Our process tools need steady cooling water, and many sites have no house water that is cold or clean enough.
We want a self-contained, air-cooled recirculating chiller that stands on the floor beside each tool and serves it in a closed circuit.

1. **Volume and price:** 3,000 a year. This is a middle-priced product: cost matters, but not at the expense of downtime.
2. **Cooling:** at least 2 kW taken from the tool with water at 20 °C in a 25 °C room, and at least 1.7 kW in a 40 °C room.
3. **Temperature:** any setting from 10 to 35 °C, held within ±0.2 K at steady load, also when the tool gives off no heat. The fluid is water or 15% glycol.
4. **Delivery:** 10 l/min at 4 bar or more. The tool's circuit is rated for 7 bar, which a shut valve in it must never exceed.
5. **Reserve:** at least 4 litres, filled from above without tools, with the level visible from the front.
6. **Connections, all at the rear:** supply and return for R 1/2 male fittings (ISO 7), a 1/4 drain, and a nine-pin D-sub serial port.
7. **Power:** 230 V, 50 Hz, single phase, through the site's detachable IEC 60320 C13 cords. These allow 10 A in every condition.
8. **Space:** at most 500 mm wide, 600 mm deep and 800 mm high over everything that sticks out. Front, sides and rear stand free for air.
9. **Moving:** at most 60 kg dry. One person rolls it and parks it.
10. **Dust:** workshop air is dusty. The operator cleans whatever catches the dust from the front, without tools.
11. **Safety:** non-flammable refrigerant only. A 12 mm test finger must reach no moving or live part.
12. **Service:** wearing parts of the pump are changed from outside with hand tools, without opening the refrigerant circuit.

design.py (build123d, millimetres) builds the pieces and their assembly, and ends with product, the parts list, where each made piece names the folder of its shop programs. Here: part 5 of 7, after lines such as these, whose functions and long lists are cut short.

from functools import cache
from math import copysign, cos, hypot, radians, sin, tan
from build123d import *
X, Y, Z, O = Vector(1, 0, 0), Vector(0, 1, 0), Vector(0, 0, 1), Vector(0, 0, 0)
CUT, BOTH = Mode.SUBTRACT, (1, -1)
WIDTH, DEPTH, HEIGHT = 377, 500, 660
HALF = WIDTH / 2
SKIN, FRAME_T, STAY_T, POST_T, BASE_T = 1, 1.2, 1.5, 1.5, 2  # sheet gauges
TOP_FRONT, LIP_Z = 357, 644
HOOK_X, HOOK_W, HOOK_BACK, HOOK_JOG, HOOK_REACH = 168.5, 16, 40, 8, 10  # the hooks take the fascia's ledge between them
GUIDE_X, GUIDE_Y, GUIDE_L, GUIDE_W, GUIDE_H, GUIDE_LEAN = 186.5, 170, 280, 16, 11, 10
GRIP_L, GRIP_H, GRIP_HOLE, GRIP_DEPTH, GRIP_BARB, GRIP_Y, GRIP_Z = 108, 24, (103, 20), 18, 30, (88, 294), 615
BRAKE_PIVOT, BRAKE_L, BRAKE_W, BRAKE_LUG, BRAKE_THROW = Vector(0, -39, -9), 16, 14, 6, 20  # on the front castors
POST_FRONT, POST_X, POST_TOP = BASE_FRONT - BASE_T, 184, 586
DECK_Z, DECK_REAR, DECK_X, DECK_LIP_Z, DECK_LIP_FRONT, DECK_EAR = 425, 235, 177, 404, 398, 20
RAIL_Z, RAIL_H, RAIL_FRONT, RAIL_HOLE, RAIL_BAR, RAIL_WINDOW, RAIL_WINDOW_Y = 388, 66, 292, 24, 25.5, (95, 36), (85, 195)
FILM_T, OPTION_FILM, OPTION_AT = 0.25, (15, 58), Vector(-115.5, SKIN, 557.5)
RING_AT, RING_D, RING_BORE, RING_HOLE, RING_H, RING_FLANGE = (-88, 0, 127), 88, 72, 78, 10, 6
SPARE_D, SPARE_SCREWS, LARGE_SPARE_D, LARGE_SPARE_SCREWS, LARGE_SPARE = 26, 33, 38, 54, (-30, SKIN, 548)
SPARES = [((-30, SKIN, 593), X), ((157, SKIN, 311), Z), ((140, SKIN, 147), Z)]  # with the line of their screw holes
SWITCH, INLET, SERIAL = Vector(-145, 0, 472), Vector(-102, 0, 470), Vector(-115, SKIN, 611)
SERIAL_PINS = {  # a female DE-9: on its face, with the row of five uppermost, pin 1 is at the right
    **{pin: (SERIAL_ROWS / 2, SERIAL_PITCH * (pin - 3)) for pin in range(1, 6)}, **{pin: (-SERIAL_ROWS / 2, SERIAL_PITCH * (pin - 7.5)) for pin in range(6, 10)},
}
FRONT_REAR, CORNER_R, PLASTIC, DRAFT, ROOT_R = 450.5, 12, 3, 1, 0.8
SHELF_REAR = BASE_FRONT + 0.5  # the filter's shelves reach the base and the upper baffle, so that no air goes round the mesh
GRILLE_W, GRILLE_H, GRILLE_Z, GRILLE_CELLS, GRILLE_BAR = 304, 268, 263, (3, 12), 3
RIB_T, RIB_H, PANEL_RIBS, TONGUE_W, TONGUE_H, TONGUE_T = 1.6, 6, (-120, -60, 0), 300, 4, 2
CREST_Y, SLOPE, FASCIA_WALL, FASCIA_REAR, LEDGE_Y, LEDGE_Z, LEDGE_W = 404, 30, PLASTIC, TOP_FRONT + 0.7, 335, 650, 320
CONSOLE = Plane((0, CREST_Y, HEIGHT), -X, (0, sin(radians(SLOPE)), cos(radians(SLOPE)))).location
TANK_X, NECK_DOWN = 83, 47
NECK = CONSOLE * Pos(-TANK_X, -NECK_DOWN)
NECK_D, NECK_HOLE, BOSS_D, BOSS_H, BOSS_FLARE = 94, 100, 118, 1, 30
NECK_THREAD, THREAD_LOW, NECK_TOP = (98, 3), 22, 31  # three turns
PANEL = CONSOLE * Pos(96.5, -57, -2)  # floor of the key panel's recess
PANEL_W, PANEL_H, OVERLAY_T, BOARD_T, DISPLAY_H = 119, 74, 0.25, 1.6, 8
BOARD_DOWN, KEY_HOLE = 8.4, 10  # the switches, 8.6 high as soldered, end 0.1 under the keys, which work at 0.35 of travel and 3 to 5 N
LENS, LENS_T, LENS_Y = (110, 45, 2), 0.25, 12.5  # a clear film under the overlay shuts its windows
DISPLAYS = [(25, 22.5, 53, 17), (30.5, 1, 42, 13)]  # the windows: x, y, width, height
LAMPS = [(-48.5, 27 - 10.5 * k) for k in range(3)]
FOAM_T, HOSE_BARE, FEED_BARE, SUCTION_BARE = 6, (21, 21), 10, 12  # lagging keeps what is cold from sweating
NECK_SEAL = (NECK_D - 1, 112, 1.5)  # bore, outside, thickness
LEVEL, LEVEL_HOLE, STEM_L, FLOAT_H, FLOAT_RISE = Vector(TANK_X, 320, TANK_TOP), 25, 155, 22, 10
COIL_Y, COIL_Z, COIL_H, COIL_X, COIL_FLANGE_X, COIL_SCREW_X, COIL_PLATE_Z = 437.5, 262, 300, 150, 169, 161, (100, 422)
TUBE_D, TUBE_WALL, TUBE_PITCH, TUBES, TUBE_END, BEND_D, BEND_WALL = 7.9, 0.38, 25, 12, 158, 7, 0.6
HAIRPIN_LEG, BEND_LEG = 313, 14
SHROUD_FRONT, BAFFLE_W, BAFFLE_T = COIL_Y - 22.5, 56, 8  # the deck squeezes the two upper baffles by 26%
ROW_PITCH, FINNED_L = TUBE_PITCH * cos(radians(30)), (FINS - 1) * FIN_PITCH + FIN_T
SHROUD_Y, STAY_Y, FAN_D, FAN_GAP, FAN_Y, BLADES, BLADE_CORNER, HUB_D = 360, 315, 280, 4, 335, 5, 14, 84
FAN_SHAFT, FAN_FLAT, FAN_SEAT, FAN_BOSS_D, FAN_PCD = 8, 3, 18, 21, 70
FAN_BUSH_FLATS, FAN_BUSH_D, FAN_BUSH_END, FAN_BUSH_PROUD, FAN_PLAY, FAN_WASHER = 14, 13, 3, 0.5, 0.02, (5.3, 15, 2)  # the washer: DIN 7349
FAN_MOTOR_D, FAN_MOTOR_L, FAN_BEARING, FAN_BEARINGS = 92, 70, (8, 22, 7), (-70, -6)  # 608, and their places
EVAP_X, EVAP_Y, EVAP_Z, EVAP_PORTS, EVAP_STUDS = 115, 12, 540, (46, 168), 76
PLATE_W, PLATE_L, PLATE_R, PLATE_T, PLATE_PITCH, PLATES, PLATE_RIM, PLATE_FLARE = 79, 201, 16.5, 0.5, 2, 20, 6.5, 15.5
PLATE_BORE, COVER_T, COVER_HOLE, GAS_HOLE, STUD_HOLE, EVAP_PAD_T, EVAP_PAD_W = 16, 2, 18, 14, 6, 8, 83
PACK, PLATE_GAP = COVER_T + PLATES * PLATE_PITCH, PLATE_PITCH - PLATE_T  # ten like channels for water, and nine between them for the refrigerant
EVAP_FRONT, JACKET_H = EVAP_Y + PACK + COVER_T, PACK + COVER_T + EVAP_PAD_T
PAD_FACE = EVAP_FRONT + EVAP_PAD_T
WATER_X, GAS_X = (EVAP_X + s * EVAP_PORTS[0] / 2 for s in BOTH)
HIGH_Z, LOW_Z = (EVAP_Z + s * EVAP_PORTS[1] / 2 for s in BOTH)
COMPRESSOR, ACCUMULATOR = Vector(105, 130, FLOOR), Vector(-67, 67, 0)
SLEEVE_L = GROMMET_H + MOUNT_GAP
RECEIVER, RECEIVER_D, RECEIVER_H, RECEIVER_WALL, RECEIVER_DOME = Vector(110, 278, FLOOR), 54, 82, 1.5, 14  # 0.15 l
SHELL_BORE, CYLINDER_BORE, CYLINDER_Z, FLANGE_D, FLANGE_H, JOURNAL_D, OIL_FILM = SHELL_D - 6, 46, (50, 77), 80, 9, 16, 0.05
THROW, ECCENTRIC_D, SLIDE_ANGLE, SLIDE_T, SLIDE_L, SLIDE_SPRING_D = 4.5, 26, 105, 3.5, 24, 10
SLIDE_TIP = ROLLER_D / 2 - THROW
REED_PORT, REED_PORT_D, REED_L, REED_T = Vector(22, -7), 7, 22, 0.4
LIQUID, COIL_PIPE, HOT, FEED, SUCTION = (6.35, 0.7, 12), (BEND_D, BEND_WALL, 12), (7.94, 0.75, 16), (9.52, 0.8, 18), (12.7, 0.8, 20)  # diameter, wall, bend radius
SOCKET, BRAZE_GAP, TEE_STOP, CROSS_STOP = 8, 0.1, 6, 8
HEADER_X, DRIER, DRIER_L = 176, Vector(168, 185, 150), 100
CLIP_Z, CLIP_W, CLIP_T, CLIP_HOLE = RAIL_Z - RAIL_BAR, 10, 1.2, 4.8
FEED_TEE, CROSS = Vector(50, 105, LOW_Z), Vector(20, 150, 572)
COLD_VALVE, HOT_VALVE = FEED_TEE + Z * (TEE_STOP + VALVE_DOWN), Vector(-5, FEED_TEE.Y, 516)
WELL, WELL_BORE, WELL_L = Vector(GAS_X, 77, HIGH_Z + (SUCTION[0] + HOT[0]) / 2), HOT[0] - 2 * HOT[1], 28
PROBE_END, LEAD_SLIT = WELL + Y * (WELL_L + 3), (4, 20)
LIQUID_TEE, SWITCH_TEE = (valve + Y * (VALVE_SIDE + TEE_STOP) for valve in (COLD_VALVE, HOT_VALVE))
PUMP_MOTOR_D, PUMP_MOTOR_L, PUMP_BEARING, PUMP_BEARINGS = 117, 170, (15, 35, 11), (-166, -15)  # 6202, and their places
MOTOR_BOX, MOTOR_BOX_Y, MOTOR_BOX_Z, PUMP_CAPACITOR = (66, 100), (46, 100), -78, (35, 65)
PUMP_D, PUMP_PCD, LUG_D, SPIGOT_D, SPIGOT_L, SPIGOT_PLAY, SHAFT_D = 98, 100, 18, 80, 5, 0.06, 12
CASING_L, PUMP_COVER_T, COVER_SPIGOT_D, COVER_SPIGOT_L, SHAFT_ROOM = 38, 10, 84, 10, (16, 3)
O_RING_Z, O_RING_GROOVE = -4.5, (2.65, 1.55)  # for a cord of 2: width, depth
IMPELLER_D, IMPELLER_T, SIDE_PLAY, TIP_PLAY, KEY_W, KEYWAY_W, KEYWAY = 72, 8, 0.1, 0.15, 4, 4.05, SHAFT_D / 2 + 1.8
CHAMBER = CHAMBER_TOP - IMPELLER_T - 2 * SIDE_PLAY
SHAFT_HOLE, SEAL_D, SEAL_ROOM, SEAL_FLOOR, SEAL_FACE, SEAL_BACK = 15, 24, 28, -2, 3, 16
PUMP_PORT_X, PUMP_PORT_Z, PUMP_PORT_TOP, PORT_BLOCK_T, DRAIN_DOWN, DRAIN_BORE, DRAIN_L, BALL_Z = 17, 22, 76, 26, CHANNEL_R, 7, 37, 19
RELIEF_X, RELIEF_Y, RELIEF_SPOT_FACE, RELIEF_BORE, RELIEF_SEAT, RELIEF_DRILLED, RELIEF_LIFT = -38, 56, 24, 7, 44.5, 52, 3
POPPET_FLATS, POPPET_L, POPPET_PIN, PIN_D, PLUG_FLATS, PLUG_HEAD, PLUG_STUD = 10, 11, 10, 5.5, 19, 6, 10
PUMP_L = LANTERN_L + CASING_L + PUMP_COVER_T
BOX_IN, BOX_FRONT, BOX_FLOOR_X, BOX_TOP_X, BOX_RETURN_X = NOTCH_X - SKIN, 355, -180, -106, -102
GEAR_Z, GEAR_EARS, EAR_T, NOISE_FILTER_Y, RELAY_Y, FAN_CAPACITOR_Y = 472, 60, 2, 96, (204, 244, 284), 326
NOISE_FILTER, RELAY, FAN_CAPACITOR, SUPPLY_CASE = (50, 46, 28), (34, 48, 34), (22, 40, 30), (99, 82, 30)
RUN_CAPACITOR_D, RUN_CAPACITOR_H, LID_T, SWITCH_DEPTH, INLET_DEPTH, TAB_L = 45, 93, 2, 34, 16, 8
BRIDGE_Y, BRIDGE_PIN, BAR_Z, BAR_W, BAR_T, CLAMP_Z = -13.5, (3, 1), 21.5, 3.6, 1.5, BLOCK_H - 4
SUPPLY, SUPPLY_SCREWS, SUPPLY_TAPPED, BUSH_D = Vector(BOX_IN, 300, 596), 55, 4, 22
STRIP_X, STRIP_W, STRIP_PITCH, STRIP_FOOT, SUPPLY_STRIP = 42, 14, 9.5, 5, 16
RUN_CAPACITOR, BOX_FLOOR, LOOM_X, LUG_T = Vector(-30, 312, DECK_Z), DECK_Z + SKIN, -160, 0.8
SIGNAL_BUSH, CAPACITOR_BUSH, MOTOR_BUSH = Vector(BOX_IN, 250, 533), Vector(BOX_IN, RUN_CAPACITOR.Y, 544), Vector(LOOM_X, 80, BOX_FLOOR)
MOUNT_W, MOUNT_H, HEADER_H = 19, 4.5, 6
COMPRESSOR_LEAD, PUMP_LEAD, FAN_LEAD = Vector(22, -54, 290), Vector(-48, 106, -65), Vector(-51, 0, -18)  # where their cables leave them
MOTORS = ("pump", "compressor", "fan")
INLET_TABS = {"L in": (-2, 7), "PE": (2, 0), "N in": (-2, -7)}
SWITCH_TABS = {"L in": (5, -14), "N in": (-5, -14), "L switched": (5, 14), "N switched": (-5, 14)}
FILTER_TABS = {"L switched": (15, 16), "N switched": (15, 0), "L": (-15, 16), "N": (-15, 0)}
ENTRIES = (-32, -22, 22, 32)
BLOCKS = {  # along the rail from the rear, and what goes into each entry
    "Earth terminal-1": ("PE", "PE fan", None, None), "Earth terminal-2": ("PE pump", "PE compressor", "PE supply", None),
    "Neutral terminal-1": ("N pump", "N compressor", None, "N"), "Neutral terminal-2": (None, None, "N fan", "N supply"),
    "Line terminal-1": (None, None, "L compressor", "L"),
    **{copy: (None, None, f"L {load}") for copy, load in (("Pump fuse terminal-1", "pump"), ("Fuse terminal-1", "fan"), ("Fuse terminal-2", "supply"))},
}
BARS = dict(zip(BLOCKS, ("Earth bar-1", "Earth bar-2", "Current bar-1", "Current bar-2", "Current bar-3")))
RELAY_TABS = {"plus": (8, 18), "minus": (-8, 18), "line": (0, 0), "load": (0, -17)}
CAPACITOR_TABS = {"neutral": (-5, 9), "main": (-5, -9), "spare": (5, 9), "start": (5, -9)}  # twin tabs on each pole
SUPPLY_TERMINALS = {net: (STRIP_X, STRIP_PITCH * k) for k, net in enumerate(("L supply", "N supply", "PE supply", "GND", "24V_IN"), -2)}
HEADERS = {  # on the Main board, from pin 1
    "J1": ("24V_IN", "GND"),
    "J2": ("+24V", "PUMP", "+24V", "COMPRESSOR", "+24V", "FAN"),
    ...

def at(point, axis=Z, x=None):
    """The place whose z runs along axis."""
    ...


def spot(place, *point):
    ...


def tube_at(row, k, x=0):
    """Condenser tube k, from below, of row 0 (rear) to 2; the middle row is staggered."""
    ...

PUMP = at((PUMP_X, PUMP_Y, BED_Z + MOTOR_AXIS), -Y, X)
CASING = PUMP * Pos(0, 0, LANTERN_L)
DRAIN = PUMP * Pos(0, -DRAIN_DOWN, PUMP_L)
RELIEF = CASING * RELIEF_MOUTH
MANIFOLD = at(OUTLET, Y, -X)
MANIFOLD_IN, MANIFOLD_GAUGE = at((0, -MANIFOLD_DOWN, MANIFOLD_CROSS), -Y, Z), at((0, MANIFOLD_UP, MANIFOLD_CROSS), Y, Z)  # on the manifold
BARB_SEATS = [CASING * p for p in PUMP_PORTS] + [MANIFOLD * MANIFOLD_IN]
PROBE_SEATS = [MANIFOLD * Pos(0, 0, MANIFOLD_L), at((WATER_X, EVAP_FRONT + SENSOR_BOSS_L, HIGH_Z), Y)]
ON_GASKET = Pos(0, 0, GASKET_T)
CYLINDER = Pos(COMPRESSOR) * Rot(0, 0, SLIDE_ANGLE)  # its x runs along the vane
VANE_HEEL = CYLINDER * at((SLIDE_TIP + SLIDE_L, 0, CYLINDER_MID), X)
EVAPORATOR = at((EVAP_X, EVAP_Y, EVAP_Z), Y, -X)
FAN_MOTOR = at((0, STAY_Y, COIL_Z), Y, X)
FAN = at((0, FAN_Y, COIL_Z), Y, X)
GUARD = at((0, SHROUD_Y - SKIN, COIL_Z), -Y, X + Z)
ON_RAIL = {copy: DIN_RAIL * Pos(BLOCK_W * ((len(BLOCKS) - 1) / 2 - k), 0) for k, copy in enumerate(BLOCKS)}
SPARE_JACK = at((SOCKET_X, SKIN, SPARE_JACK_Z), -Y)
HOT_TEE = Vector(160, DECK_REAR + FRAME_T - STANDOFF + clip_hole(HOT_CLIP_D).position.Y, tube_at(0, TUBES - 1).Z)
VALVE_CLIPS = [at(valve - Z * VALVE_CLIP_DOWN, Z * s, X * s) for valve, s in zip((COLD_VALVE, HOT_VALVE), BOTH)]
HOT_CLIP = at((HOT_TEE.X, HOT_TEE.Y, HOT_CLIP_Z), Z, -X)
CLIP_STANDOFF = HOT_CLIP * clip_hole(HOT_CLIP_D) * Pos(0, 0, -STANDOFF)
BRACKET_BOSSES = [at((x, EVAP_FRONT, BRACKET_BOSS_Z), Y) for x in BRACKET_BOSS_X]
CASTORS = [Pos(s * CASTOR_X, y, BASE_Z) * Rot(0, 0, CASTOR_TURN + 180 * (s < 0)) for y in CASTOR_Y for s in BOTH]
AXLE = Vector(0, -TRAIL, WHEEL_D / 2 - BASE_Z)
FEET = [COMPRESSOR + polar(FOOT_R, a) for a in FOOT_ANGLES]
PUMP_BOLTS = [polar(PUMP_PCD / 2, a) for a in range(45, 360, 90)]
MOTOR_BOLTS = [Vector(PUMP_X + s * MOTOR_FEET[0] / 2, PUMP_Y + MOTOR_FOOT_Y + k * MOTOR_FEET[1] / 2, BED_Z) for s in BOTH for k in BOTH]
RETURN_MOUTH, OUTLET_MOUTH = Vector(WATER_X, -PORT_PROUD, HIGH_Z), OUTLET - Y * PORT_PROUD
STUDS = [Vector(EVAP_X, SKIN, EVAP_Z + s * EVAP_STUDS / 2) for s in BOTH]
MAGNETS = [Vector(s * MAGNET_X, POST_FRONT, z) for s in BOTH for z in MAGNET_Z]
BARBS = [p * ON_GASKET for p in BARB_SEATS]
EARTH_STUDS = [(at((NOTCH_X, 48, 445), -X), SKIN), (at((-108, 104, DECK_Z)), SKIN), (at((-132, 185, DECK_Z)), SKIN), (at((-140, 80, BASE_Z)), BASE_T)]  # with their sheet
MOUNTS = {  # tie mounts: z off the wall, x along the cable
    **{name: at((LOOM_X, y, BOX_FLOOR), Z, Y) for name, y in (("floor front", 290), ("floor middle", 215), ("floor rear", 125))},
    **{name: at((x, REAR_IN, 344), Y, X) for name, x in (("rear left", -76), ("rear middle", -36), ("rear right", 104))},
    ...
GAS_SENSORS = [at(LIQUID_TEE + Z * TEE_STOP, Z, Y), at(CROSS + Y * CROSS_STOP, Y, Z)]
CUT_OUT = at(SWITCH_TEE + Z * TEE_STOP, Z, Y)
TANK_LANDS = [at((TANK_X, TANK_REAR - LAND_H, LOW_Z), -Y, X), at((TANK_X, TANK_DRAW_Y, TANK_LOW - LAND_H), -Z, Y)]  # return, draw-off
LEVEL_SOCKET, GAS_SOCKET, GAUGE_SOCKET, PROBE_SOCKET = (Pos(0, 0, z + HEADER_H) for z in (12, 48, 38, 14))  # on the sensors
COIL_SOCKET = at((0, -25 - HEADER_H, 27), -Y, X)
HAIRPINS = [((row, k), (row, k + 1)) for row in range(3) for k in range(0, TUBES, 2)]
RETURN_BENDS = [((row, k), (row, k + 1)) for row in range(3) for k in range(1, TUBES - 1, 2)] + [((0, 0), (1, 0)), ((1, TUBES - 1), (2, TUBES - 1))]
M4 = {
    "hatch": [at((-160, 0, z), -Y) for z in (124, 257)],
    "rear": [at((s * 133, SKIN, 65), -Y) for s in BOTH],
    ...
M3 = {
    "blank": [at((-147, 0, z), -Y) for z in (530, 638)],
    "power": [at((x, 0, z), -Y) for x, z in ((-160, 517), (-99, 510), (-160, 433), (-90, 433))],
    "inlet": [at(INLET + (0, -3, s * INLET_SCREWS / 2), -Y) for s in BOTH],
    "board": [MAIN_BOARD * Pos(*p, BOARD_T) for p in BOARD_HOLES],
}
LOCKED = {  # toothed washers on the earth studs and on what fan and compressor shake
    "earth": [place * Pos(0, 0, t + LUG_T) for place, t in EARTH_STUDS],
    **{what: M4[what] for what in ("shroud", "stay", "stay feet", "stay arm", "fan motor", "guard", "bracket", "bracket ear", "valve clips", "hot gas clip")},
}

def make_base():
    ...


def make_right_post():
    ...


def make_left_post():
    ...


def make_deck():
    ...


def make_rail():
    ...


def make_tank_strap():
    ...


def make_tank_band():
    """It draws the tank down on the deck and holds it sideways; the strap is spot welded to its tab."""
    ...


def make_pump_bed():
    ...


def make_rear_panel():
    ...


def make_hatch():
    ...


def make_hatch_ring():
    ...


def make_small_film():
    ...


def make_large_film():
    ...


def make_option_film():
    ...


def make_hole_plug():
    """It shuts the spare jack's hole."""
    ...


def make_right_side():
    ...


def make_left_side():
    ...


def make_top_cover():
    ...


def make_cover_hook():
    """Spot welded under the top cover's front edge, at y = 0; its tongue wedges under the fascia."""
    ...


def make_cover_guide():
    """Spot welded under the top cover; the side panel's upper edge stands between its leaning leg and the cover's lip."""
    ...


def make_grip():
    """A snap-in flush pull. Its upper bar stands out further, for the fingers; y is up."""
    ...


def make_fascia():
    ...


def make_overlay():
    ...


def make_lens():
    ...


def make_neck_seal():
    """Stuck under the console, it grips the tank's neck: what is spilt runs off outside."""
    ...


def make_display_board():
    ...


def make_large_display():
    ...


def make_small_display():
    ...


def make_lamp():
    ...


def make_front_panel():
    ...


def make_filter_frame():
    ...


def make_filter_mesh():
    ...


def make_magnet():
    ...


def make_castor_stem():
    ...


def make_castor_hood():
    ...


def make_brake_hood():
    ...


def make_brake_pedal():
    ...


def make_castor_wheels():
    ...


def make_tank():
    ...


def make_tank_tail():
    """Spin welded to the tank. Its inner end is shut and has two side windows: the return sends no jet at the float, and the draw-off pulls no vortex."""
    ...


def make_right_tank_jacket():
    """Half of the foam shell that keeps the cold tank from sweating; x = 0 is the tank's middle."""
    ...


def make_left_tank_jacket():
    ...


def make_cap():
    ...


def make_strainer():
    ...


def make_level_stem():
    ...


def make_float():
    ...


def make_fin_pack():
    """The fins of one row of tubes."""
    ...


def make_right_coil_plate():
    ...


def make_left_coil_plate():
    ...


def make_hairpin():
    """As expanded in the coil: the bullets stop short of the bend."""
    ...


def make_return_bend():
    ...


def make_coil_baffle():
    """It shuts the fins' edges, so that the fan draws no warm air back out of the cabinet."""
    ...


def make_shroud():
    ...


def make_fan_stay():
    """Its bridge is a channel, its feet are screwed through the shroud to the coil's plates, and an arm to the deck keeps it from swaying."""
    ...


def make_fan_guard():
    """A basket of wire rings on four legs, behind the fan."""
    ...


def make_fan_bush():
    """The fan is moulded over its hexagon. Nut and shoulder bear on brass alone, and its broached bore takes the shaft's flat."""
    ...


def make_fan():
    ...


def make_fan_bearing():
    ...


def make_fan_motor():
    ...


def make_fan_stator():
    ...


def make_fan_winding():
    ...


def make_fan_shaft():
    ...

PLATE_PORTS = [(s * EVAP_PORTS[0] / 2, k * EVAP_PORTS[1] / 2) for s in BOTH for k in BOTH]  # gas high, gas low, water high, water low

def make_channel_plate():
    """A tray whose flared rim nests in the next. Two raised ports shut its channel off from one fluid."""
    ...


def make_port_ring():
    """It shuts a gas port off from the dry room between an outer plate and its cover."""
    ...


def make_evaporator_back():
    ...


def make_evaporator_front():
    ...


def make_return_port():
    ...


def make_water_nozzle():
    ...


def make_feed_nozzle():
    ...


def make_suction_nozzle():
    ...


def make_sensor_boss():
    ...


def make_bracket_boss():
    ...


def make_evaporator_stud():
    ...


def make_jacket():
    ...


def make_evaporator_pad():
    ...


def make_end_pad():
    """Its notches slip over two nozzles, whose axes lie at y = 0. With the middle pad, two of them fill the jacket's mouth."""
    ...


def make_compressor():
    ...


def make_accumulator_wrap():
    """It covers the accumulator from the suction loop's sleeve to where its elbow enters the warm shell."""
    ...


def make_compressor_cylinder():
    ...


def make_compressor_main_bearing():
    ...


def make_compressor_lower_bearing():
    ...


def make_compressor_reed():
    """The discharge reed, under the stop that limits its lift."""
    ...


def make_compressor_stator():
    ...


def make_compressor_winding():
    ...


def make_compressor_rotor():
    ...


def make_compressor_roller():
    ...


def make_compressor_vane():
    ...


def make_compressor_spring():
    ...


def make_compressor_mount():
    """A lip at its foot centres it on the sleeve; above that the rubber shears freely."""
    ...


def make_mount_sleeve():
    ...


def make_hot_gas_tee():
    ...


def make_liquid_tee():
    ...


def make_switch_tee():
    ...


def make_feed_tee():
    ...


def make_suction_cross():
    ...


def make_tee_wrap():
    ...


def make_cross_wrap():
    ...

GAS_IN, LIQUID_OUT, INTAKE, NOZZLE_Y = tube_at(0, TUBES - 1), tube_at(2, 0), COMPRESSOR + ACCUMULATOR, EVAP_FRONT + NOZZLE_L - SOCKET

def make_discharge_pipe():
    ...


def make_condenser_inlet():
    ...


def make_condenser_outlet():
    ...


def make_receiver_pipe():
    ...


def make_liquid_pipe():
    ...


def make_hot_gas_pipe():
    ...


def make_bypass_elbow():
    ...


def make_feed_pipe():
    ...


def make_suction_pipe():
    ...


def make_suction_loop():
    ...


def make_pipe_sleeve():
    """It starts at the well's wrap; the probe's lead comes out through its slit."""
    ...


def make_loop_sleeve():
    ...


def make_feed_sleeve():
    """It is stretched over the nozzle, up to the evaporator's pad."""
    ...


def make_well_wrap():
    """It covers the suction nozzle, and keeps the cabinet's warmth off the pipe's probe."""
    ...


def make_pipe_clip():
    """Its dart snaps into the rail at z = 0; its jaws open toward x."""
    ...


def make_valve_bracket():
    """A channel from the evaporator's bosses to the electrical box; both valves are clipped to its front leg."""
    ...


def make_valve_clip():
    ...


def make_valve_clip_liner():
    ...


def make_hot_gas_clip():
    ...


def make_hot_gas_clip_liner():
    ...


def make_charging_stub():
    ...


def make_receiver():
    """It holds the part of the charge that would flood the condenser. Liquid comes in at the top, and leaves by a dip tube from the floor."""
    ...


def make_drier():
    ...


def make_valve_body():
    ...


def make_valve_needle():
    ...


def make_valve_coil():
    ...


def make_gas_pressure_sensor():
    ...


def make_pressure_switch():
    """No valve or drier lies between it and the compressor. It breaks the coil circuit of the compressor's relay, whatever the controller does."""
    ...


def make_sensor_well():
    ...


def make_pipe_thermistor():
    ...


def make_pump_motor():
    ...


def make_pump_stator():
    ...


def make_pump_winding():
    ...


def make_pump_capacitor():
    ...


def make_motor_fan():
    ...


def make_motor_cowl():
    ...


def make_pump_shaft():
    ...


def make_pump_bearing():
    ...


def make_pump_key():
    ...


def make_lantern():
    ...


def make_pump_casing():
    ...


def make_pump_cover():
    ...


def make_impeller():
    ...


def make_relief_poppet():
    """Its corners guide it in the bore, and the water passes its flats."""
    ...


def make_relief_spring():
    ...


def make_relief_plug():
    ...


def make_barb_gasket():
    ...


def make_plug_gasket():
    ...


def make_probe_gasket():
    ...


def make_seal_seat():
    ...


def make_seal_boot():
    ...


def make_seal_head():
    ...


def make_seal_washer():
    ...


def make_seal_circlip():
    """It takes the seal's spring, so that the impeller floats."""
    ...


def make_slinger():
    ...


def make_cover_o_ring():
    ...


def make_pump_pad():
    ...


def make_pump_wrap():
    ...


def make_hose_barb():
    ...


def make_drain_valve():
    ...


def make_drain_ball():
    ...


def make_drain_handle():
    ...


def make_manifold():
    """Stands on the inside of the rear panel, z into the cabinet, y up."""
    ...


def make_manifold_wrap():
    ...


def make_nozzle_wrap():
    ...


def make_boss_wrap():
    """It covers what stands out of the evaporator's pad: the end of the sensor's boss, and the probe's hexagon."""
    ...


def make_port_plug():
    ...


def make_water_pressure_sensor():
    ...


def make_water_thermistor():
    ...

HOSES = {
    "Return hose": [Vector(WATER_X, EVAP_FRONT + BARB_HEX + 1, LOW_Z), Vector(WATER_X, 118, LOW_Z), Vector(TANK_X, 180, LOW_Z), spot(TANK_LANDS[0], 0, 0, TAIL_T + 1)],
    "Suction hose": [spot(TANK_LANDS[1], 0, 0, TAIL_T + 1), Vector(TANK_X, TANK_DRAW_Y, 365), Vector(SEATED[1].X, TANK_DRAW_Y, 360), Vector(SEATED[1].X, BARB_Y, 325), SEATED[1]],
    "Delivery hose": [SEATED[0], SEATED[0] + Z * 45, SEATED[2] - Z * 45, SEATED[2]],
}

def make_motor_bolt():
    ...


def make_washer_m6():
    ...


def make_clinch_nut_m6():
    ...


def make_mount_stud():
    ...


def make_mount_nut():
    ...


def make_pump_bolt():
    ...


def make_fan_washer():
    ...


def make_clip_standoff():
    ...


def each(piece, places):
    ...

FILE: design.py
def between(a, b, x, way):
    """The place of a U that joins two of the condenser's tubes, with its legs along way."""
    a, b = tube_at(*a, x), tube_at(*b, x)
    return at((a + b) / 2, way, b - a)


def rear(point):
    return at(point, -Y, X)


def on_wall(y, z=GEAR_Z):
    return at((BOX_IN, y, z), -X, -Y)


def copies(piece, *numbers):
    return [f"{piece}-{k}" for k in numbers]


def first(piece, count):
    return copies(piece, *range(1, count + 1))


def screws(what, *out):
    """The steps that drive one set of screws, each from the way its head looks; out leads on from there into the open."""
    ways = {}
    for piece, sets in (("Lock washer", LOCKED), ("Screw M4", M4), ("Screw M3", M3)):
        for k, (name, place) in enumerate(((name, p) for name, places in sets.items() for p in places), 1):
            if name == what:
                ways.setdefault((piece, tuple(round(v) for v in Plane(place).z_dir)), []).append(f"{piece}-{k}")
    return [put(names, path=[Vector(way) * 12, *out]) if out else put(names, way, 12) for (_, way), names in ways.items()]


def put(names, way=None, travel=60, **more):
    step = {"put": [names] if isinstance(names, str) else names, **more}
    return step if way is None else {**step, "from": way, "travel": travel}


def group(name, *steps):
    return {"group": name, "steps": list(steps)}


def made(material, finish, *names, **more):
    return {name: {"folder": name.lower().replace(" ", "_"), "material": material, "finish": finish, **more} for name in names}


def bought(name, material, finish, grams, **more):
    return {"bought": name, "material": material, "finish": finish, "grams": grams, **more}


def thread(size, start, way, length, male=False):
    return {"male": male, "d": size[0], "pitch": size[1], "from": Vector(start), "to": Vector(start) + way * length}


def port_thread(port, place):
    return thread(port[0], place.position, -Plane(place).z_dir, port[1])


# ---------------------------------------------------------------- wiring

def mounts(where):
    return [f"Tie mount-{k}" for k, name in enumerate(MOUNTS, 1) if name.startswith(where)]


def tie(where, bundle):
    """A cable tie round a bundle of that diameter, on its mount."""
    return {where: {"tie": mounts(where)[0], "at": spot(MOUNTS[where], 0, 0, MOUNT_H + bundle / 2 + 0.2), "along": Plane(MOUNTS[where]).x_dir}}


def breakout(point, along):
    return {"at": Vector(point), "along": along}


def terminals(copy, by, out, pins):
    return {"on": copy, "by": by, "at": sum(pins.values(), O) / len(pins), "out": out, "pins": pins}


TABBED = {  # the unit's place, the face that its tabs stand on, and the tabs
    "Mains inlet-1": (rear(INLET), -INLET_DEPTH, INLET_TABS),
    "Mains switch-1": (rear(SWITCH), -SWITCH_DEPTH, SWITCH_TABS),
    "Filter terminals-1": (on_wall(NOISE_FILTER_Y), NOISE_FILTER[2] + LID_T, FILTER_TABS),
    **{f"Relay-{k}": (on_wall(y), RELAY[2], RELAY_TABS) for k, y in enumerate(RELAY_Y, 1)},
    "Fan capacitor-1": (on_wall(FAN_CAPACITOR_Y), FAN_CAPACITOR[2], CAPACITOR_TABS),
    "Capacitor terminals-1": (Pos(RUN_CAPACITOR), RUN_CAPACITOR_H + LID_T, CAPACITOR_TABS),
}


def spades(copy, *names):
    place, z, places = TABBED[copy]
    return terminals(copy, "spade 6.3", Plane(place).z_dir * copysign(1, z), {name: spot(place, *places[name], z + copysign(1, z)) for name in names})

def entry(net):
    """The rail terminal and the pin that take this wire."""
    return next(f"{copy}.{net}" for copy, nets in BLOCKS.items() if net in nets)


def ferrules(*names):
    pins = {copy: {net: spot(ON_RAIL[copy], 0, y, CLAMP_Z) for net, y in zip(nets, ENTRIES) if net in names} for copy, nets in BLOCKS.items()}
    return {copy: terminals(BARS.get(copy, copy), "ferrule", -X, places) for copy, places in pins.items() if places}


def forks(*names):
    pins = {name: spot(on_wall(SUPPLY.Y, SUPPLY.Z), *SUPPLY_TERMINALS[name], SUPPLY_STRIP) for name in names}
    return {**terminals("Supply terminals-1", "fork", -Y, pins), "row": -X}


def earth_ring(k, out):
    place, t = EARTH_STUDS[k - 1]
    return {"on": f"Earth stud-{k}", "by": "ring M4", "at": spot(place, 0, 0, t), "out": out, "row": Plane(place).z_dir}


def lead(copy, point, out):
    return {"on": copy, "by": "lead", "at": point, "out": out}


def plug(copy, pins, place):
    return {"on": copy, "by": f"JST XH {pins}", "at": place.position, "out": Plane(place).z_dir, "row": Plane(place).x_dir, "keyed": "numbered sleeve"}


def on_board(ref, **more):
    return {ref: {"board": "Main board-1", "ref": ref, **more}}


def mains(net, a, b, size, amps=0):
    colour = {"L": "brown", "N": "blue", "PE": "green-yellow", "start": "red"}.get(net.split()[0], "black")
    return [net, a, b, f"{size} mm2 {colour}", amps]


def signals(ref, start, end, colours, amps, pins=None):
    """Wires from a header's pins, from start on, to the pins of an end."""
    return [[HEADERS[ref][start + k - 1], f"{ref}.{start + k}", f"{end}.{pins[k] if pins else k + 1}", f"AWG24 {colour}", amps] for k, colour in enumerate(colours.split())]


def covered(cover, *via):
    return {"via": list(via), "cover": cover}


def link(name, a, b, via, wires, cover=None):
    """Wires that go straight from one unit to another in the electrical box."""
    return {"name": name, "after": "@power entry", "ends": {"a": a, "b": b}, "runs": [covered(cover, "a", *via, "b") if cover else ["a", *via, "b"]], "wires": wires}


def mains_link(name, a, b, nets, *via):
    return link(name, spades(a, *nets), spades(b, *nets), via, [mains(net, f"a.{net}", f"b.{net}", MAINS_MM2, sum(AMPS.values())) for net in nets])


MAINS_MM2 = 2.5  # all that only the 10 A breaker protects
AMPS, GAUGES = {"pump": 3.8, "compressor": 4.4, "fan": 0.8, "supply": 0.3}, {"pump": 0.75, "compressor": MAINS_MM2, "fan": 0.75, "supply": 0.75}


def core(pole, load, a, b):
    return mains("PE" if pole == "PE" else f"{pole} {load}", a, b, GAUGES[load], {"PE": 0, "start": 0.5}.get(pole, 1) * AMPS[load])


def power_harnesses():
    relays = lambda tab: {f"{name} relay": spades(f"Relay-{k}", tab) for k, name in enumerate(MOTORS, 1)}
    feeds = list(SUPPLY_TERMINALS)[:3]
    upper, lower = ferrules(*[f"L {name}" for name in MOTORS], "N fan", *feeds), ferrules("N pump", "N compressor", *[f"PE {name}" for name in MOTORS])
    return [
        mains_link("Inlet to switch", "Mains inlet-1", "Mains switch-1", ("L in", "N in"), 85, (-122, 66, 462)),
        mains_link("Switch to filter", "Mains switch-1", "Filter terminals-1", ("L switched", "N switched"), 55),
        *[link(f"Filter to {net}", spades("Filter terminals-1", net), *ferrules(net).values(), via, [mains(net, f"a.{net}", f"b.{net}", MAINS_MM2, sum(AMPS.values()))])
          for net, via in (("L", [85, (-138, 135, 516)]), ("N", [65]))],
        link("Mains earth", spades("Mains inlet-1", "PE"), earth_ring(1, Z), [50], [mains("PE", "a.PE", "b.1", MAINS_MM2)]),
        link("Rail earth", *ferrules("PE").values(), earth_ring(2, -X), [50], [mains("PE", "a.PE", "b.1", MAINS_MM2)]),
        {"name": "Distribution", "after": "@electrics",
         "ends": {**upper, **relays("line"), "fan capacitor": spades("Fan capacitor-1", "neutral"), "supply": forks(*feeds)},
         "holds": {**{f"y{k}": breakout((LOOM_X, y - 18, GEAR_Z + 2), Y) for k, y in enumerate(RELAY_Y, 1)},
                   "sleeve end": breakout((-135, 232, SUPPLY.Z - 12), X)},
         "runs": [*[[copy, length, "y1"] for copy, length in zip(upper, (78, 68, 62, 58, 55, 52))],
                  covered("ties", "y1", 41, "y2", 41, "y3"), *[[f"y{k}", 42, f"{name} relay"] for k, name in enumerate(MOTORS, 1)],
                  ["y3", 90, "fan capacitor"], covered("sleeve", "y2", 140, (-172, 250, 525), "sleeve end"), ["sleeve end", 48, "supply"]],
         "wires": [*[core("L", name, entry(f"L {name}"), f"{name} relay.line") for name in MOTORS],
                   core("N", "fan", entry("N fan"), "fan capacitor.neutral"),
                   *[core(pole, "supply", entry(f"{pole} supply"), f"supply.{pole} supply") for pole in ("L", "N", "PE")]]},
        {"name": "Motors", "after": "@electrics",
         "ends": {**lower, **relays("load"),
                  "fan capacitor": spades("Fan capacitor-1", "main", "start"), "compressor capacitor": spades("Capacitor terminals-1", "neutral", "main", "start"),
                  "box": earth_ring(3, -Y), "base stud": earth_ring(4, -X), "compressor": lead("Compressor-1", COMPRESSOR + COMPRESSOR_LEAD, -Y),
                  "pump": lead("Pump motor-1", spot(PUMP, *PUMP_LEAD), -X), "fan": lead("Fan motor-1", spot(FAN_MOTOR, *FAN_LEAD), -X)},
         "holds": {**tie("floor front", 8.5), **tie("floor middle", 10), **tie("floor rear", 12), **tie("rear left", 9.5), **tie("rear middle", 9.5), **tie("rear right", 9.5), **tie("base", 3.5),
                   "below": breakout(MOTOR_BUSH - Z * 30, Z), "wall": {"by": "Strain relief-1", "at": CAPACITOR_BUSH, "along": X},
                   **{f"rail {name}": {"tie": "Rail-2", "at": (x - DECK_X, y, RAIL_Z - RAIL_BAR), "along": Y} for name, x, y in (("rear", 4.6, 122), ("front", 3.7, 225))},
                   "stay": {"tie": "Fan stay-1", "at": (-105, STAY_Y - 3.7, COIL_Z + 41), "along": X}},
         "runs": [["compressor capacitor", 60, "wall"], covered("sleeve", "wall", 150, "floor front"), ["fan capacitor", 75, "floor front"],
                  ["fan relay", 95, "floor middle"], ["compressor relay", 60, "floor middle"], ["pump relay", 105, "floor rear"], ["box", 60, "floor rear"],
                  *[[copy, length, "floor rear"] for copy, length in zip(lower, (55, 58, 62))],
                  ["floor front", 74, "floor middle", 92, "floor rear", 90, MOTOR_BUSH + Z * 6, "below"],
                  covered("sleeve", "below", 135, "rear left", 41, "rear middle", 142, "rear right", 85, "compressor"), covered("sleeve", "rail rear", 148, "pump"),
                  covered("sleeve", "below", 62, "rail rear", 105, "rail front", 145, "stay", 72, "fan"), ["below", 305, "base", 65, "base stud"]],
         "wires": [*[core("switched", name, f"{name} relay.load", f"{name}.1") for name in MOTORS], *[core("PE", name, entry(f"PE {name}"), f"{name}.2") for name in MOTORS],
                   core("N", "pump", entry("N pump"), "pump.3"), core("N", "compressor", entry("N compressor"), "compressor capacitor.neutral"),
                   *[core("N", name, f"{name} capacitor.main", f"{name}.3") for name in MOTORS[1:]],
                   *[core("start", name, f"{name} capacitor.start", f"{name}.4") for name in MOTORS[1:]], mains("PE", "box.1", "base stud.1", MAINS_MM2)]},
    ]


def signal_harnesses():
    cups = {str(pin): spot(rear(SERIAL), *SERIAL_PINS[pin], -8) for pin in (2, 3, 5)}
    phases, gauge = "red orange yellow blue black", "red white black"
    return [
        link("Board supply", forks("GND", "24V_IN"), on_board("J1")["J1"], [85], [["24V_IN", "a.24V_IN", "b.1", "AWG20 red", 1.2], ["GND", "a.GND", "b.2", "AWG20 black", 1.2]]),
        {"name": "Serial port", "after": "@power entry", "ends": {**on_board("J8"), "socket": terminals("Serial socket-1", "solder", Y, cups)},
         "runs": [covered("twisted", "J8", 80, "socket")], "wires": signals("J8", 1, "socket", "orange yellow black", 0.02, list(cups))},
        {"name": "Sensors, valves and coils", "after": "@electrics",
         "ends": {**on_board("J2"), **on_board("J3", keyed="white housing"), **on_board("J4", keyed="red housing"), **on_board("J5"), **on_board("J6"), **on_board("J7"),
                  **{name: spades(f"Relay-{k}", "plus", "minus") for k, name in enumerate(MOTORS, 1)}, "cut-out": plug("Pressure switch-1", 2, CUT_OUT * GAS_SOCKET),
                  "cold valve": plug("Valve coil-1", 5, Pos(COLD_VALVE) * COIL_SOCKET), "hot valve": plug("Valve coil-2", 5, Pos(HOT_VALVE) * COIL_SOCKET),
                  "high side": plug("Gas pressure sensor-1", 3, GAS_SENSORS[0] * GAS_SOCKET), "low side": plug("Gas pressure sensor-2", 3, GAS_SENSORS[1] * GAS_SOCKET),
                  "water": plug("Water pressure sensor-1", 3, MANIFOLD * MANIFOLD_GAUGE * ON_GASKET * GAUGE_SOCKET),
                  "outlet": plug("Water thermistor-1", 2, PROBE_SEATS[0] * ON_GASKET * PROBE_SOCKET), "return": plug("Water thermistor-2", 2, PROBE_SEATS[1] * ON_GASKET * PROBE_SOCKET),
                  "level": plug("Level stem-1", 2, Pos(LEVEL) * LEVEL_SOCKET), "suction": lead("Pipe thermistor-1", PROBE_END, Y),
                  "display": {"board": "Display board-1", "ref": "J1"}},
         "holds": {"inside": breakout((-115, 212, 540), Y), "outside": breakout(SIGNAL_BUSH + X * 18, X),
                   **{f"y{k}": breakout((-152, y - 20, 510), Y) for k, y in enumerate(RELAY_Y[:2], 1)},
                   **tie("wall front", 5.5), **tie("wall middle", 10), **tie("wall rear", 7), **tie("wall low", 3), **tie("wall top", 7), **tie("strap", 3),
                   "pipe": {"tie": "Pipe sleeve-1", "at": (60, CROSS.Y, HIGH_Z + SUCTION[0] / 2 + FOAM_T + 3.6), "along": X}},
         "runs": [*[[f"J{k}", length, "inside"] for k, length in enumerate((75, 100, 55, 70, 115), 3)], ["inside", 80, SIGNAL_BUSH - X * 8, "outside"],
                  covered("sleeve", "J2", 125, "y1", 41, "y2"), ["y1", 45, "pump"], ["y2", 45, "compressor"], ["y2", 80, "fan"], covered("sleeve", "y1", 70, "inside"), ["wall top", 95, "cut-out"],
                  covered("spiral", "outside", 70, "wall middle", 108, "wall rear"), covered("spiral", "wall middle", 65, "wall top", 145, "pipe"),
                  covered("spiral", "outside", 130, "wall front", 130, "display"), ["outside", 110, "low side"], ["wall middle", 140, "wall low", 90, "outlet"],
                  ["wall rear", 150, (0, 48, 530), "cold valve"], ["wall rear", 90, "hot valve"], ["wall rear", 110, "water"],
                  ["pipe", 125, (74, 174, 626), (56, 160, 592), "high side"], ["pipe", 140, (120, 145, 636), "return"], ["pipe", 70, "suction"], ["pipe", 150, "strap", 100, "level"]],
         "wires": [*signals("J2", 1, "pump", "red violet", 0.08, ("plus", "minus")), *signals("J2", 5, "fan", "red violet", 0.08, ("plus", "minus")),
                   *signals("J2", 3, "cut-out", "red", 0.08), ["PRESSURE_OK", "cut-out.2", "compressor.plus", "AWG24 white", 0.08], *signals("J2", 4, "compressor", "violet", 0.08, ["minus"]),
                   *signals("J3", 1, "cold valve", phases, 0.2), *signals("J4", 1, "hot valve", phases, 0.2),
                   *signals("J5", 1, "water", gauge, 0.01), *signals("J5", 4, "outlet", "blue black", 0.001), *signals("J5", 6, "return", "orange black", 0.001),
                   *signals("J5", 8, "level", "grey black", 0.001), *signals("J6", 1, "high side", gauge, 0.01), *signals("J6", 4, "low side", gauge, 0.01),
                   *signals("J6", 7, "suction", "violet black", 0.001), *signals("J7", 1, "display", "red black yellow black orange blue white", 0.2)]},
    ]


if __name__ == "__main__":
    UP = Plane(CONSOLE).z_dir
    POPPET = RELIEF * Pos(0, 0, -RELIEF_SEAT)
    BALL = DRAIN * at(Z * BALL_Z, Y, X)
    CLAMPS = [(name, a, (b - a).normalized()) for name, p in HOSES.items() for a, b in ((p[0], p[1]), (p[-1], p[-2]))]
    CAP_TURN = 360 * (NECK_TOP - THREAD_LOW) / NECK_THREAD[1]
    assembly = Compound(children=[
        Location() * make_base(),  # Base-1
        Location() * make_right_post(),  # Right post-1
        Location() * make_left_post(),  # Left post-1
        Location() * make_deck(),  # Deck-1
        *each(make_rail(), [Pos(0, 0, RAIL_Z) * Rot(0, a, 0) for a in (0, 180)]),  # Rail
        Location() * make_tank_strap(),  # Tank strap-1
        Location() * make_tank_band(),  # Tank band-1
        Location() * make_pump_bed(),  # Pump bed-1
        *each(make_castor_stem(), CASTORS),  # Castor stem
        *each(make_castor_hood(), CASTORS[:2]),  # Castor hood
        *each(make_brake_hood(), CASTORS[2:]),  # Brake hood
        *each(make_brake_pedal(), [p * Pos(BRAKE_PIVOT) for p in CASTORS[2:]]),  # Brake pedal
        *each(make_castor_wheels(), [p * at(AXLE, X) for p in CASTORS]),  # Castor wheels
        Location() * make_rear_panel(),  # Rear panel-1
        Location() * make_hatch(),  # Hatch-1
        rear(RING_AT) * make_hatch_ring(),  # Hatch ring-1
        *each(make_small_film(), [at(Vector(p) + Y * SKIN, Y) for p, _ in SPARES]),  # Small film
        at(Vector(LARGE_SPARE) + Y * SKIN, Y, X) * make_large_film(),  # Large film-1
        rear(OPTION_AT) * make_option_film(),  # Option film-1
        SPARE_JACK * make_hole_plug(),  # Hole plug-1
        Location() * make_right_side(),  # Right side-1
        Location() * make_left_side(),  # Left side-1
        *each(make_grip(), [at((s * HALF, y, GRIP_Z), X * s, Y * s) for s in BOTH for y in GRIP_Y]),  # Grip
        Location() * make_top_cover(),  # Top cover-1
        *each(make_cover_hook(), [Pos(s * HOOK_X, TOP_FRONT, HEIGHT - SKIN) for s in BOTH]),  # Cover hook
        *each(make_cover_guide(), [at((s * GUIDE_X, GUIDE_Y, HEIGHT - SKIN), Z, X * s) for s in BOTH]),  # Cover guide
        Location() * make_fascia(),  # Fascia-1
        PANEL * make_overlay(),  # Overlay-1
        PANEL * Pos(0, LENS_Y, -LENS_T) * make_lens(),  # Lens-1
        NECK * Pos(0, 0, BOSS_H - FASCIA_WALL - NECK_SEAL[2]) * make_neck_seal(),  # Neck seal-1
        PANEL * Pos(0, 0, -BOARD_DOWN - BOARD_T) * make_display_board(),  # Display board-1
        PANEL * Pos(*DISPLAYS[0][:2], -BOARD_DOWN) * make_large_display(),  # Large display-1
        PANEL * Pos(*DISPLAYS[1][:2], -BOARD_DOWN) * make_small_display(),  # Small display-1
        *each(make_lamp(), [PANEL * Pos(*p, -BOARD_DOWN) for p in LAMPS]),  # Lamp
        Location() * make_front_panel(),  # Front panel-1
        Location() * make_filter_frame(),  # Filter frame-1
        rear((0, DEPTH - PLASTIC - RIB_H, GRILLE_Z)) * make_filter_mesh(),  # Filter mesh-1
        *each(make_magnet(), [at(p, Y) for p in MAGNETS]),  # Magnet
        NECK * make_tank(),  # Tank-1
        *each(make_tank_tail(), TANK_LANDS),  # Tank tail
        Pos(X * TANK_X) * make_right_tank_jacket(),  # Right tank jacket-1
        Pos(X * TANK_X) * make_left_tank_jacket(),  # Left tank jacket-1
        NECK * make_cap(),  # Cap-1
        NECK * Pos(0, 0, NECK_TOP) * make_strainer(),  # Strainer-1
        Pos(LEVEL) * make_level_stem(),  # Level stem-1
        Pos(LEVEL + Z * (3 - STEM_L)) * make_float(),  # Float-1
        *each(make_fin_pack(), [at((-FINNED_L / 2, tube_at(row, 0).Y, COIL_Z), X, Y) * Rot(0, 0, 180 * row) for row in range(3)]),  # Fin pack
        Location() * make_right_coil_plate(),  # Right coil plate-1
        Location() * make_left_coil_plate(),  # Left coil plate-1
        *each(make_hairpin(), [between(a, b, TUBE_END - HAIRPIN_LEG, X) for a, b in HAIRPINS]),  # Hairpin
        *each(make_return_bend(), [between(a, b, TUBE_END + 3, -X) for a, b in RETURN_BENDS]),  # Return bend
        *each(make_coil_baffle(), [at((0, front - BAFFLE_W / 2, COIL_Z + s * COIL_H / 2 + layer * BAFFLE_T), Z * s, X) for s, layer, front in ((1, 0, POST_FRONT), (-1, 0, POST_FRONT), (1, 1, SHELF_REAR))]),  # Coil baffle
        Location() * make_shroud(),  # Shroud-1
        Location() * make_fan_stay(),  # Fan stay-1
        GUARD * make_fan_guard(),  # Fan guard-1
        FAN_MOTOR * make_fan_motor(),  # Fan motor-1
        FAN_MOTOR * make_fan_stator(),  # Fan stator-1
        FAN_MOTOR * make_fan_winding(),  # Fan winding-1
        FAN_MOTOR * make_fan_shaft(),  # Fan shaft-1
        *each(make_fan_bearing(), [FAN_MOTOR * Pos(0, 0, z) for z in FAN_BEARINGS]),  # Fan bearing
        FAN * Pos(0, 0, FAN_BUSH_PROUD) * make_fan(),  # Fan-1
        FAN * make_fan_bush(),  # Fan bush-1
        FAN * Pos(0, 0, FAN_SEAT) * make_fan_washer(),  # Fan washer-1
        EVAPORATOR * make_evaporator_back(),  # Evaporator back-1
        *each(make_channel_plate(), [EVAPORATOR * Pos(0, 0, COVER_T + k * PLATE_PITCH) * Rot(0, 0, 180 * k) for k in range(PLATES)]),  # Channel plate
        *each(make_port_ring(), [EVAPORATOR * Pos(*p, z) for z in (COVER_T, PACK - PLATE_GAP) for p in PLATE_PORTS[:2]]),  # Port ring
        EVAPORATOR * Pos(0, 0, PACK) * make_evaporator_front(),  # Evaporator front-1
        rear((WATER_X, EVAP_Y, HIGH_Z)) * make_return_port(),  # Return port-1
        *each(make_evaporator_stud(), [rear((p.X, EVAP_Y, p.Z)) for p in STUDS]),  # Evaporator stud
        at((WATER_X, EVAP_FRONT, LOW_Z), Y) * make_water_nozzle(),  # Water nozzle-1
        at((GAS_X, EVAP_FRONT, LOW_Z), Y) * make_feed_nozzle(),  # Feed nozzle-1
        at((GAS_X, EVAP_FRONT, HIGH_Z), Y) * make_suction_nozzle(),  # Suction nozzle-1
        at((WATER_X, EVAP_FRONT, HIGH_Z), Y) * make_sensor_boss(),  # Sensor boss-1
        *each(make_bracket_boss(), BRACKET_BOSSES),  # Bracket boss
        EVAPORATOR * make_jacket(),  # Jacket-1
        EVAPORATOR * Pos(0, 0, PACK + COVER_T) * make_evaporator_pad(),  # Evaporator pad-1
        *each(make_end_pad(), [at((EVAP_X, EVAP_FRONT, z), Y, X * -s) for z, s in zip((HIGH_Z, LOW_Z), BOTH)]),  # End pad
        Pos(COMPRESSOR) * make_compressor(),  # Compressor-1
        CYLINDER * make_compressor_cylinder(),  # Compressor cylinder-1
        CYLINDER * Pos(0, 0, CYLINDER_Z[1]) * make_compressor_main_bearing(),  # Compressor main bearing-1
        CYLINDER * at(Z * CYLINDER_Z[0], -Z) * make_compressor_lower_bearing(),  # Compressor lower bearing-1
        CYLINDER * Pos(REED_PORT + Z * (CYLINDER_Z[1] + FLANGE_H)) * make_compressor_reed(),  # Compressor reed-1
        CYLINDER * make_compressor_stator(),  # Compressor stator-1
        CYLINDER * make_compressor_winding(),  # Compressor winding-1
        CYLINDER * make_compressor_rotor(),  # Compressor rotor-1
        CYLINDER * Pos(-THROW, 0, CYLINDER_Z[0] + OIL_FILM) * make_compressor_roller(),  # Compressor roller-1
        CYLINDER * Pos(SLIDE_TIP, 0, 0) * make_compressor_vane(),  # Compressor vane-1
        VANE_HEEL * make_compressor_spring(),  # Compressor spring-1
        *each(make_compressor_mount(), FEET),  # Compressor mount
        *each(make_mount_sleeve(), FEET),  # Mount sleeve
        *each(make_mount_stud(), [p - Z * BASE_T for p in FEET]),  # Mount stud
        *each(make_mount_nut(), [p + Z * (SLEEVE_L + 2) for p in FEET]),  # Mount nut
        Location() * make_discharge_pipe(),  # Discharge pipe-1
        Pos(HOT_TEE) * make_hot_gas_tee(),  # Hot gas tee-1
        Location() * make_condenser_inlet(),  # Condenser inlet-1
        Location() * make_condenser_outlet(),  # Condenser outlet-1
        Pos(RECEIVER) * make_receiver(),  # Receiver-1
        Location() * make_receiver_pipe(),  # Receiver pipe-1

        Pos(DRIER) * make_drier(),  # Drier-1
        Location() * make_liquid_pipe(),  # Liquid pipe-1
        Pos(LIQUID_TEE) * make_liquid_tee(),  # Liquid tee-1
        Location() * make_hot_gas_pipe(),  # Hot gas pipe-1
        Pos(SWITCH_TEE) * make_switch_tee(),  # Switch tee-1
        CUT_OUT * make_pressure_switch(),  # Pressure switch-1
        *each(make_valve_body(), [COLD_VALVE, HOT_VALVE]),  # Valve body
        *each(make_valve_needle(), [COLD_VALVE, HOT_VALVE]),  # Valve needle
        *each(make_valve_coil(), [COLD_VALVE, HOT_VALVE]),  # Valve coil
        Location() * make_bypass_elbow(),  # Bypass elbow-1
        Pos(FEED_TEE) * make_feed_tee(),  # Feed tee-1
        Location() * make_feed_pipe(),  # Feed pipe-1
        Location() * make_suction_pipe(),  # Suction pipe-1
        Pos(CROSS) * make_suction_cross(),  # Suction cross-1
        Location() * make_suction_loop(),  # Suction loop-1
        Location() * make_pipe_sleeve(),  # Pipe sleeve-1
        Location() * make_loop_sleeve(),  # Loop sleeve-1
        Location() * make_feed_sleeve(),  # Feed sleeve-1
        at((WELL.X, PAD_FACE, WELL.Z - SUCTION[0] / 2), Y, Z) * make_well_wrap(),  # Well wrap-1
        Pos(INTAKE) * make_accumulator_wrap(),  # Accumulator wrap-1
        Pos(FEED_TEE) * make_tee_wrap(),  # Tee wrap-1
        Pos(CROSS) * make_cross_wrap(),  # Cross wrap-1
        at((DECK_X, DRIER.Y, CLIP_Z), -X, Y) * make_pipe_clip(),  # Pipe clip-1
        Location() * make_valve_bracket(),  # Valve bracket-1
        *each(make_valve_clip(), VALVE_CLIPS),  # Valve clip
        *each(make_valve_clip_liner(), VALVE_CLIPS),  # Valve clip liner
        HOT_CLIP * make_hot_gas_clip(),  # Hot gas clip-1
        HOT_CLIP * make_hot_gas_clip_liner(),  # Hot gas clip liner-1
        CLIP_STANDOFF * make_clip_standoff(),  # Clip standoff-1
        at(CROSS - Y * CROSS_STOP, -Y) * make_charging_stub(),  # Charging stub-1
        *each(make_gas_pressure_sensor(), GAS_SENSORS),  # Gas pressure sensor
        at(WELL, Y, -Z) * make_sensor_well(),  # Sensor well-1
        at(WELL, Y) * make_pipe_thermistor(),  # Pipe thermistor-1
        PUMP * make_pump_motor(),  # Pump motor-1
        PUMP * make_pump_stator(),  # Pump stator-1
        PUMP * make_pump_winding(),  # Pump winding-1
        PUMP * Pos(10, (PUMP_MOTOR_D + PUMP_CAPACITOR[0]) / 2 + 3, MOTOR_BOX_Z - PUMP_CAPACITOR[1] / 2) * make_pump_capacitor(),  # Pump capacitor-1
        PUMP * make_motor_fan(),  # Motor fan-1
        PUMP * make_motor_cowl(),  # Motor cowl-1
        PUMP * make_pump_shaft(),  # Pump shaft-1
        *each(make_pump_bearing(), [PUMP * Pos(0, 0, z) for z in PUMP_BEARINGS]),  # Pump bearing
        PUMP * make_lantern(),  # Lantern-1
        CASING * make_pump_casing(),  # Pump casing-1
        PUMP * Pos(0, 0, 8) * make_slinger(),  # Slinger-1
        CASING * Pos(0, 0, SEAL_FLOOR) * make_seal_seat(),  # Seal seat-1
        CASING * Pos(0, 0, SEAL_FLOOR) * make_seal_boot(),  # Seal boot-1
        CASING * Pos(0, 0, SEAL_FACE) * make_seal_head(),  # Seal head-1
        CASING * Pos(0, 0, SEAL_BACK) * make_seal_washer(),  # Seal washer-1
        CASING * Pos(0, 0, SEAL_BACK + 1) * make_seal_circlip(),  # Seal circlip-1
        POPPET * make_relief_poppet(),  # Relief poppet-1
        POPPET * Pos(0, 0, POPPET_L) * make_relief_spring(),  # Relief spring-1
        RELIEF * ON_GASKET * Rot(180, 0, 0) * make_relief_plug(),  # Relief plug-1
        CASING * Pos(SHAFT_D / 2 - 0.5, 0, CHAMBER + SIDE_PLAY) * make_pump_key(),  # Pump key-1
        CASING * Pos(0, 0, CHAMBER + SIDE_PLAY) * make_impeller(),  # Impeller-1
        CASING * Pos(0, 0, CASING_L) * make_pump_cover(),  # Pump cover-1
        CASING * Pos(0, 0, CASING_L + O_RING_Z) * make_cover_o_ring(),  # Cover O-ring-1
        *each(make_pump_bolt(), [PUMP * Pos(p + Z * PUMP_L) for p in PUMP_BOLTS]),  # Pump bolt
        PUMP * Pos(0, 0, PUMP_L) * make_pump_pad(),  # Pump pad-1
        CASING * make_pump_wrap(),  # Pump wrap-1
        *each(make_clinch_nut_m6(), [at(p - Z * STAY_T, -Z) for p in MOTOR_BOLTS]),  # Clinch nut M6
        *each(make_washer_m6(), [p + Z * 7 for p in MOTOR_BOLTS]),  # Washer M6
        *each(make_motor_bolt(), [p + Z * 8.5 for p in MOTOR_BOLTS]),  # Motor bolt
        DRAIN * make_drain_valve(),  # Drain valve-1
        BALL * make_drain_ball(),  # Drain ball-1
        BALL * make_drain_handle(),  # Drain handle-1
        MANIFOLD * make_manifold(),  # Manifold-1
        MANIFOLD * make_manifold_wrap(),  # Manifold wrap-1
        at((WATER_X, PAD_FACE, LOW_Z), Y) * make_nozzle_wrap(),  # Nozzle wrap-1
        PROBE_SEATS[1] * make_boss_wrap(),  # Boss wrap-1
        *each(make_port_plug(), [rear(RETURN_MOUTH), rear(OUTLET_MOUTH)]),  # Port plug
        *each(make_hose_barb(), BARBS),  # Hose barb
        MANIFOLD * MANIFOLD_GAUGE * ON_GASKET * make_water_pressure_sensor(),  # Water pressure sensor-1
        *each(make_water_thermistor(), [p * ON_GASKET for p in PROBE_SEATS]),  # Water thermistor
        *each(make_barb_gasket(), BARB_SEATS),  # Barb gasket
        *each(make_plug_gasket(), [RELIEF, MANIFOLD * MANIFOLD_GAUGE]),  # Plug gasket
        *each(make_probe_gasket(), PROBE_SEATS),  # Probe gasket
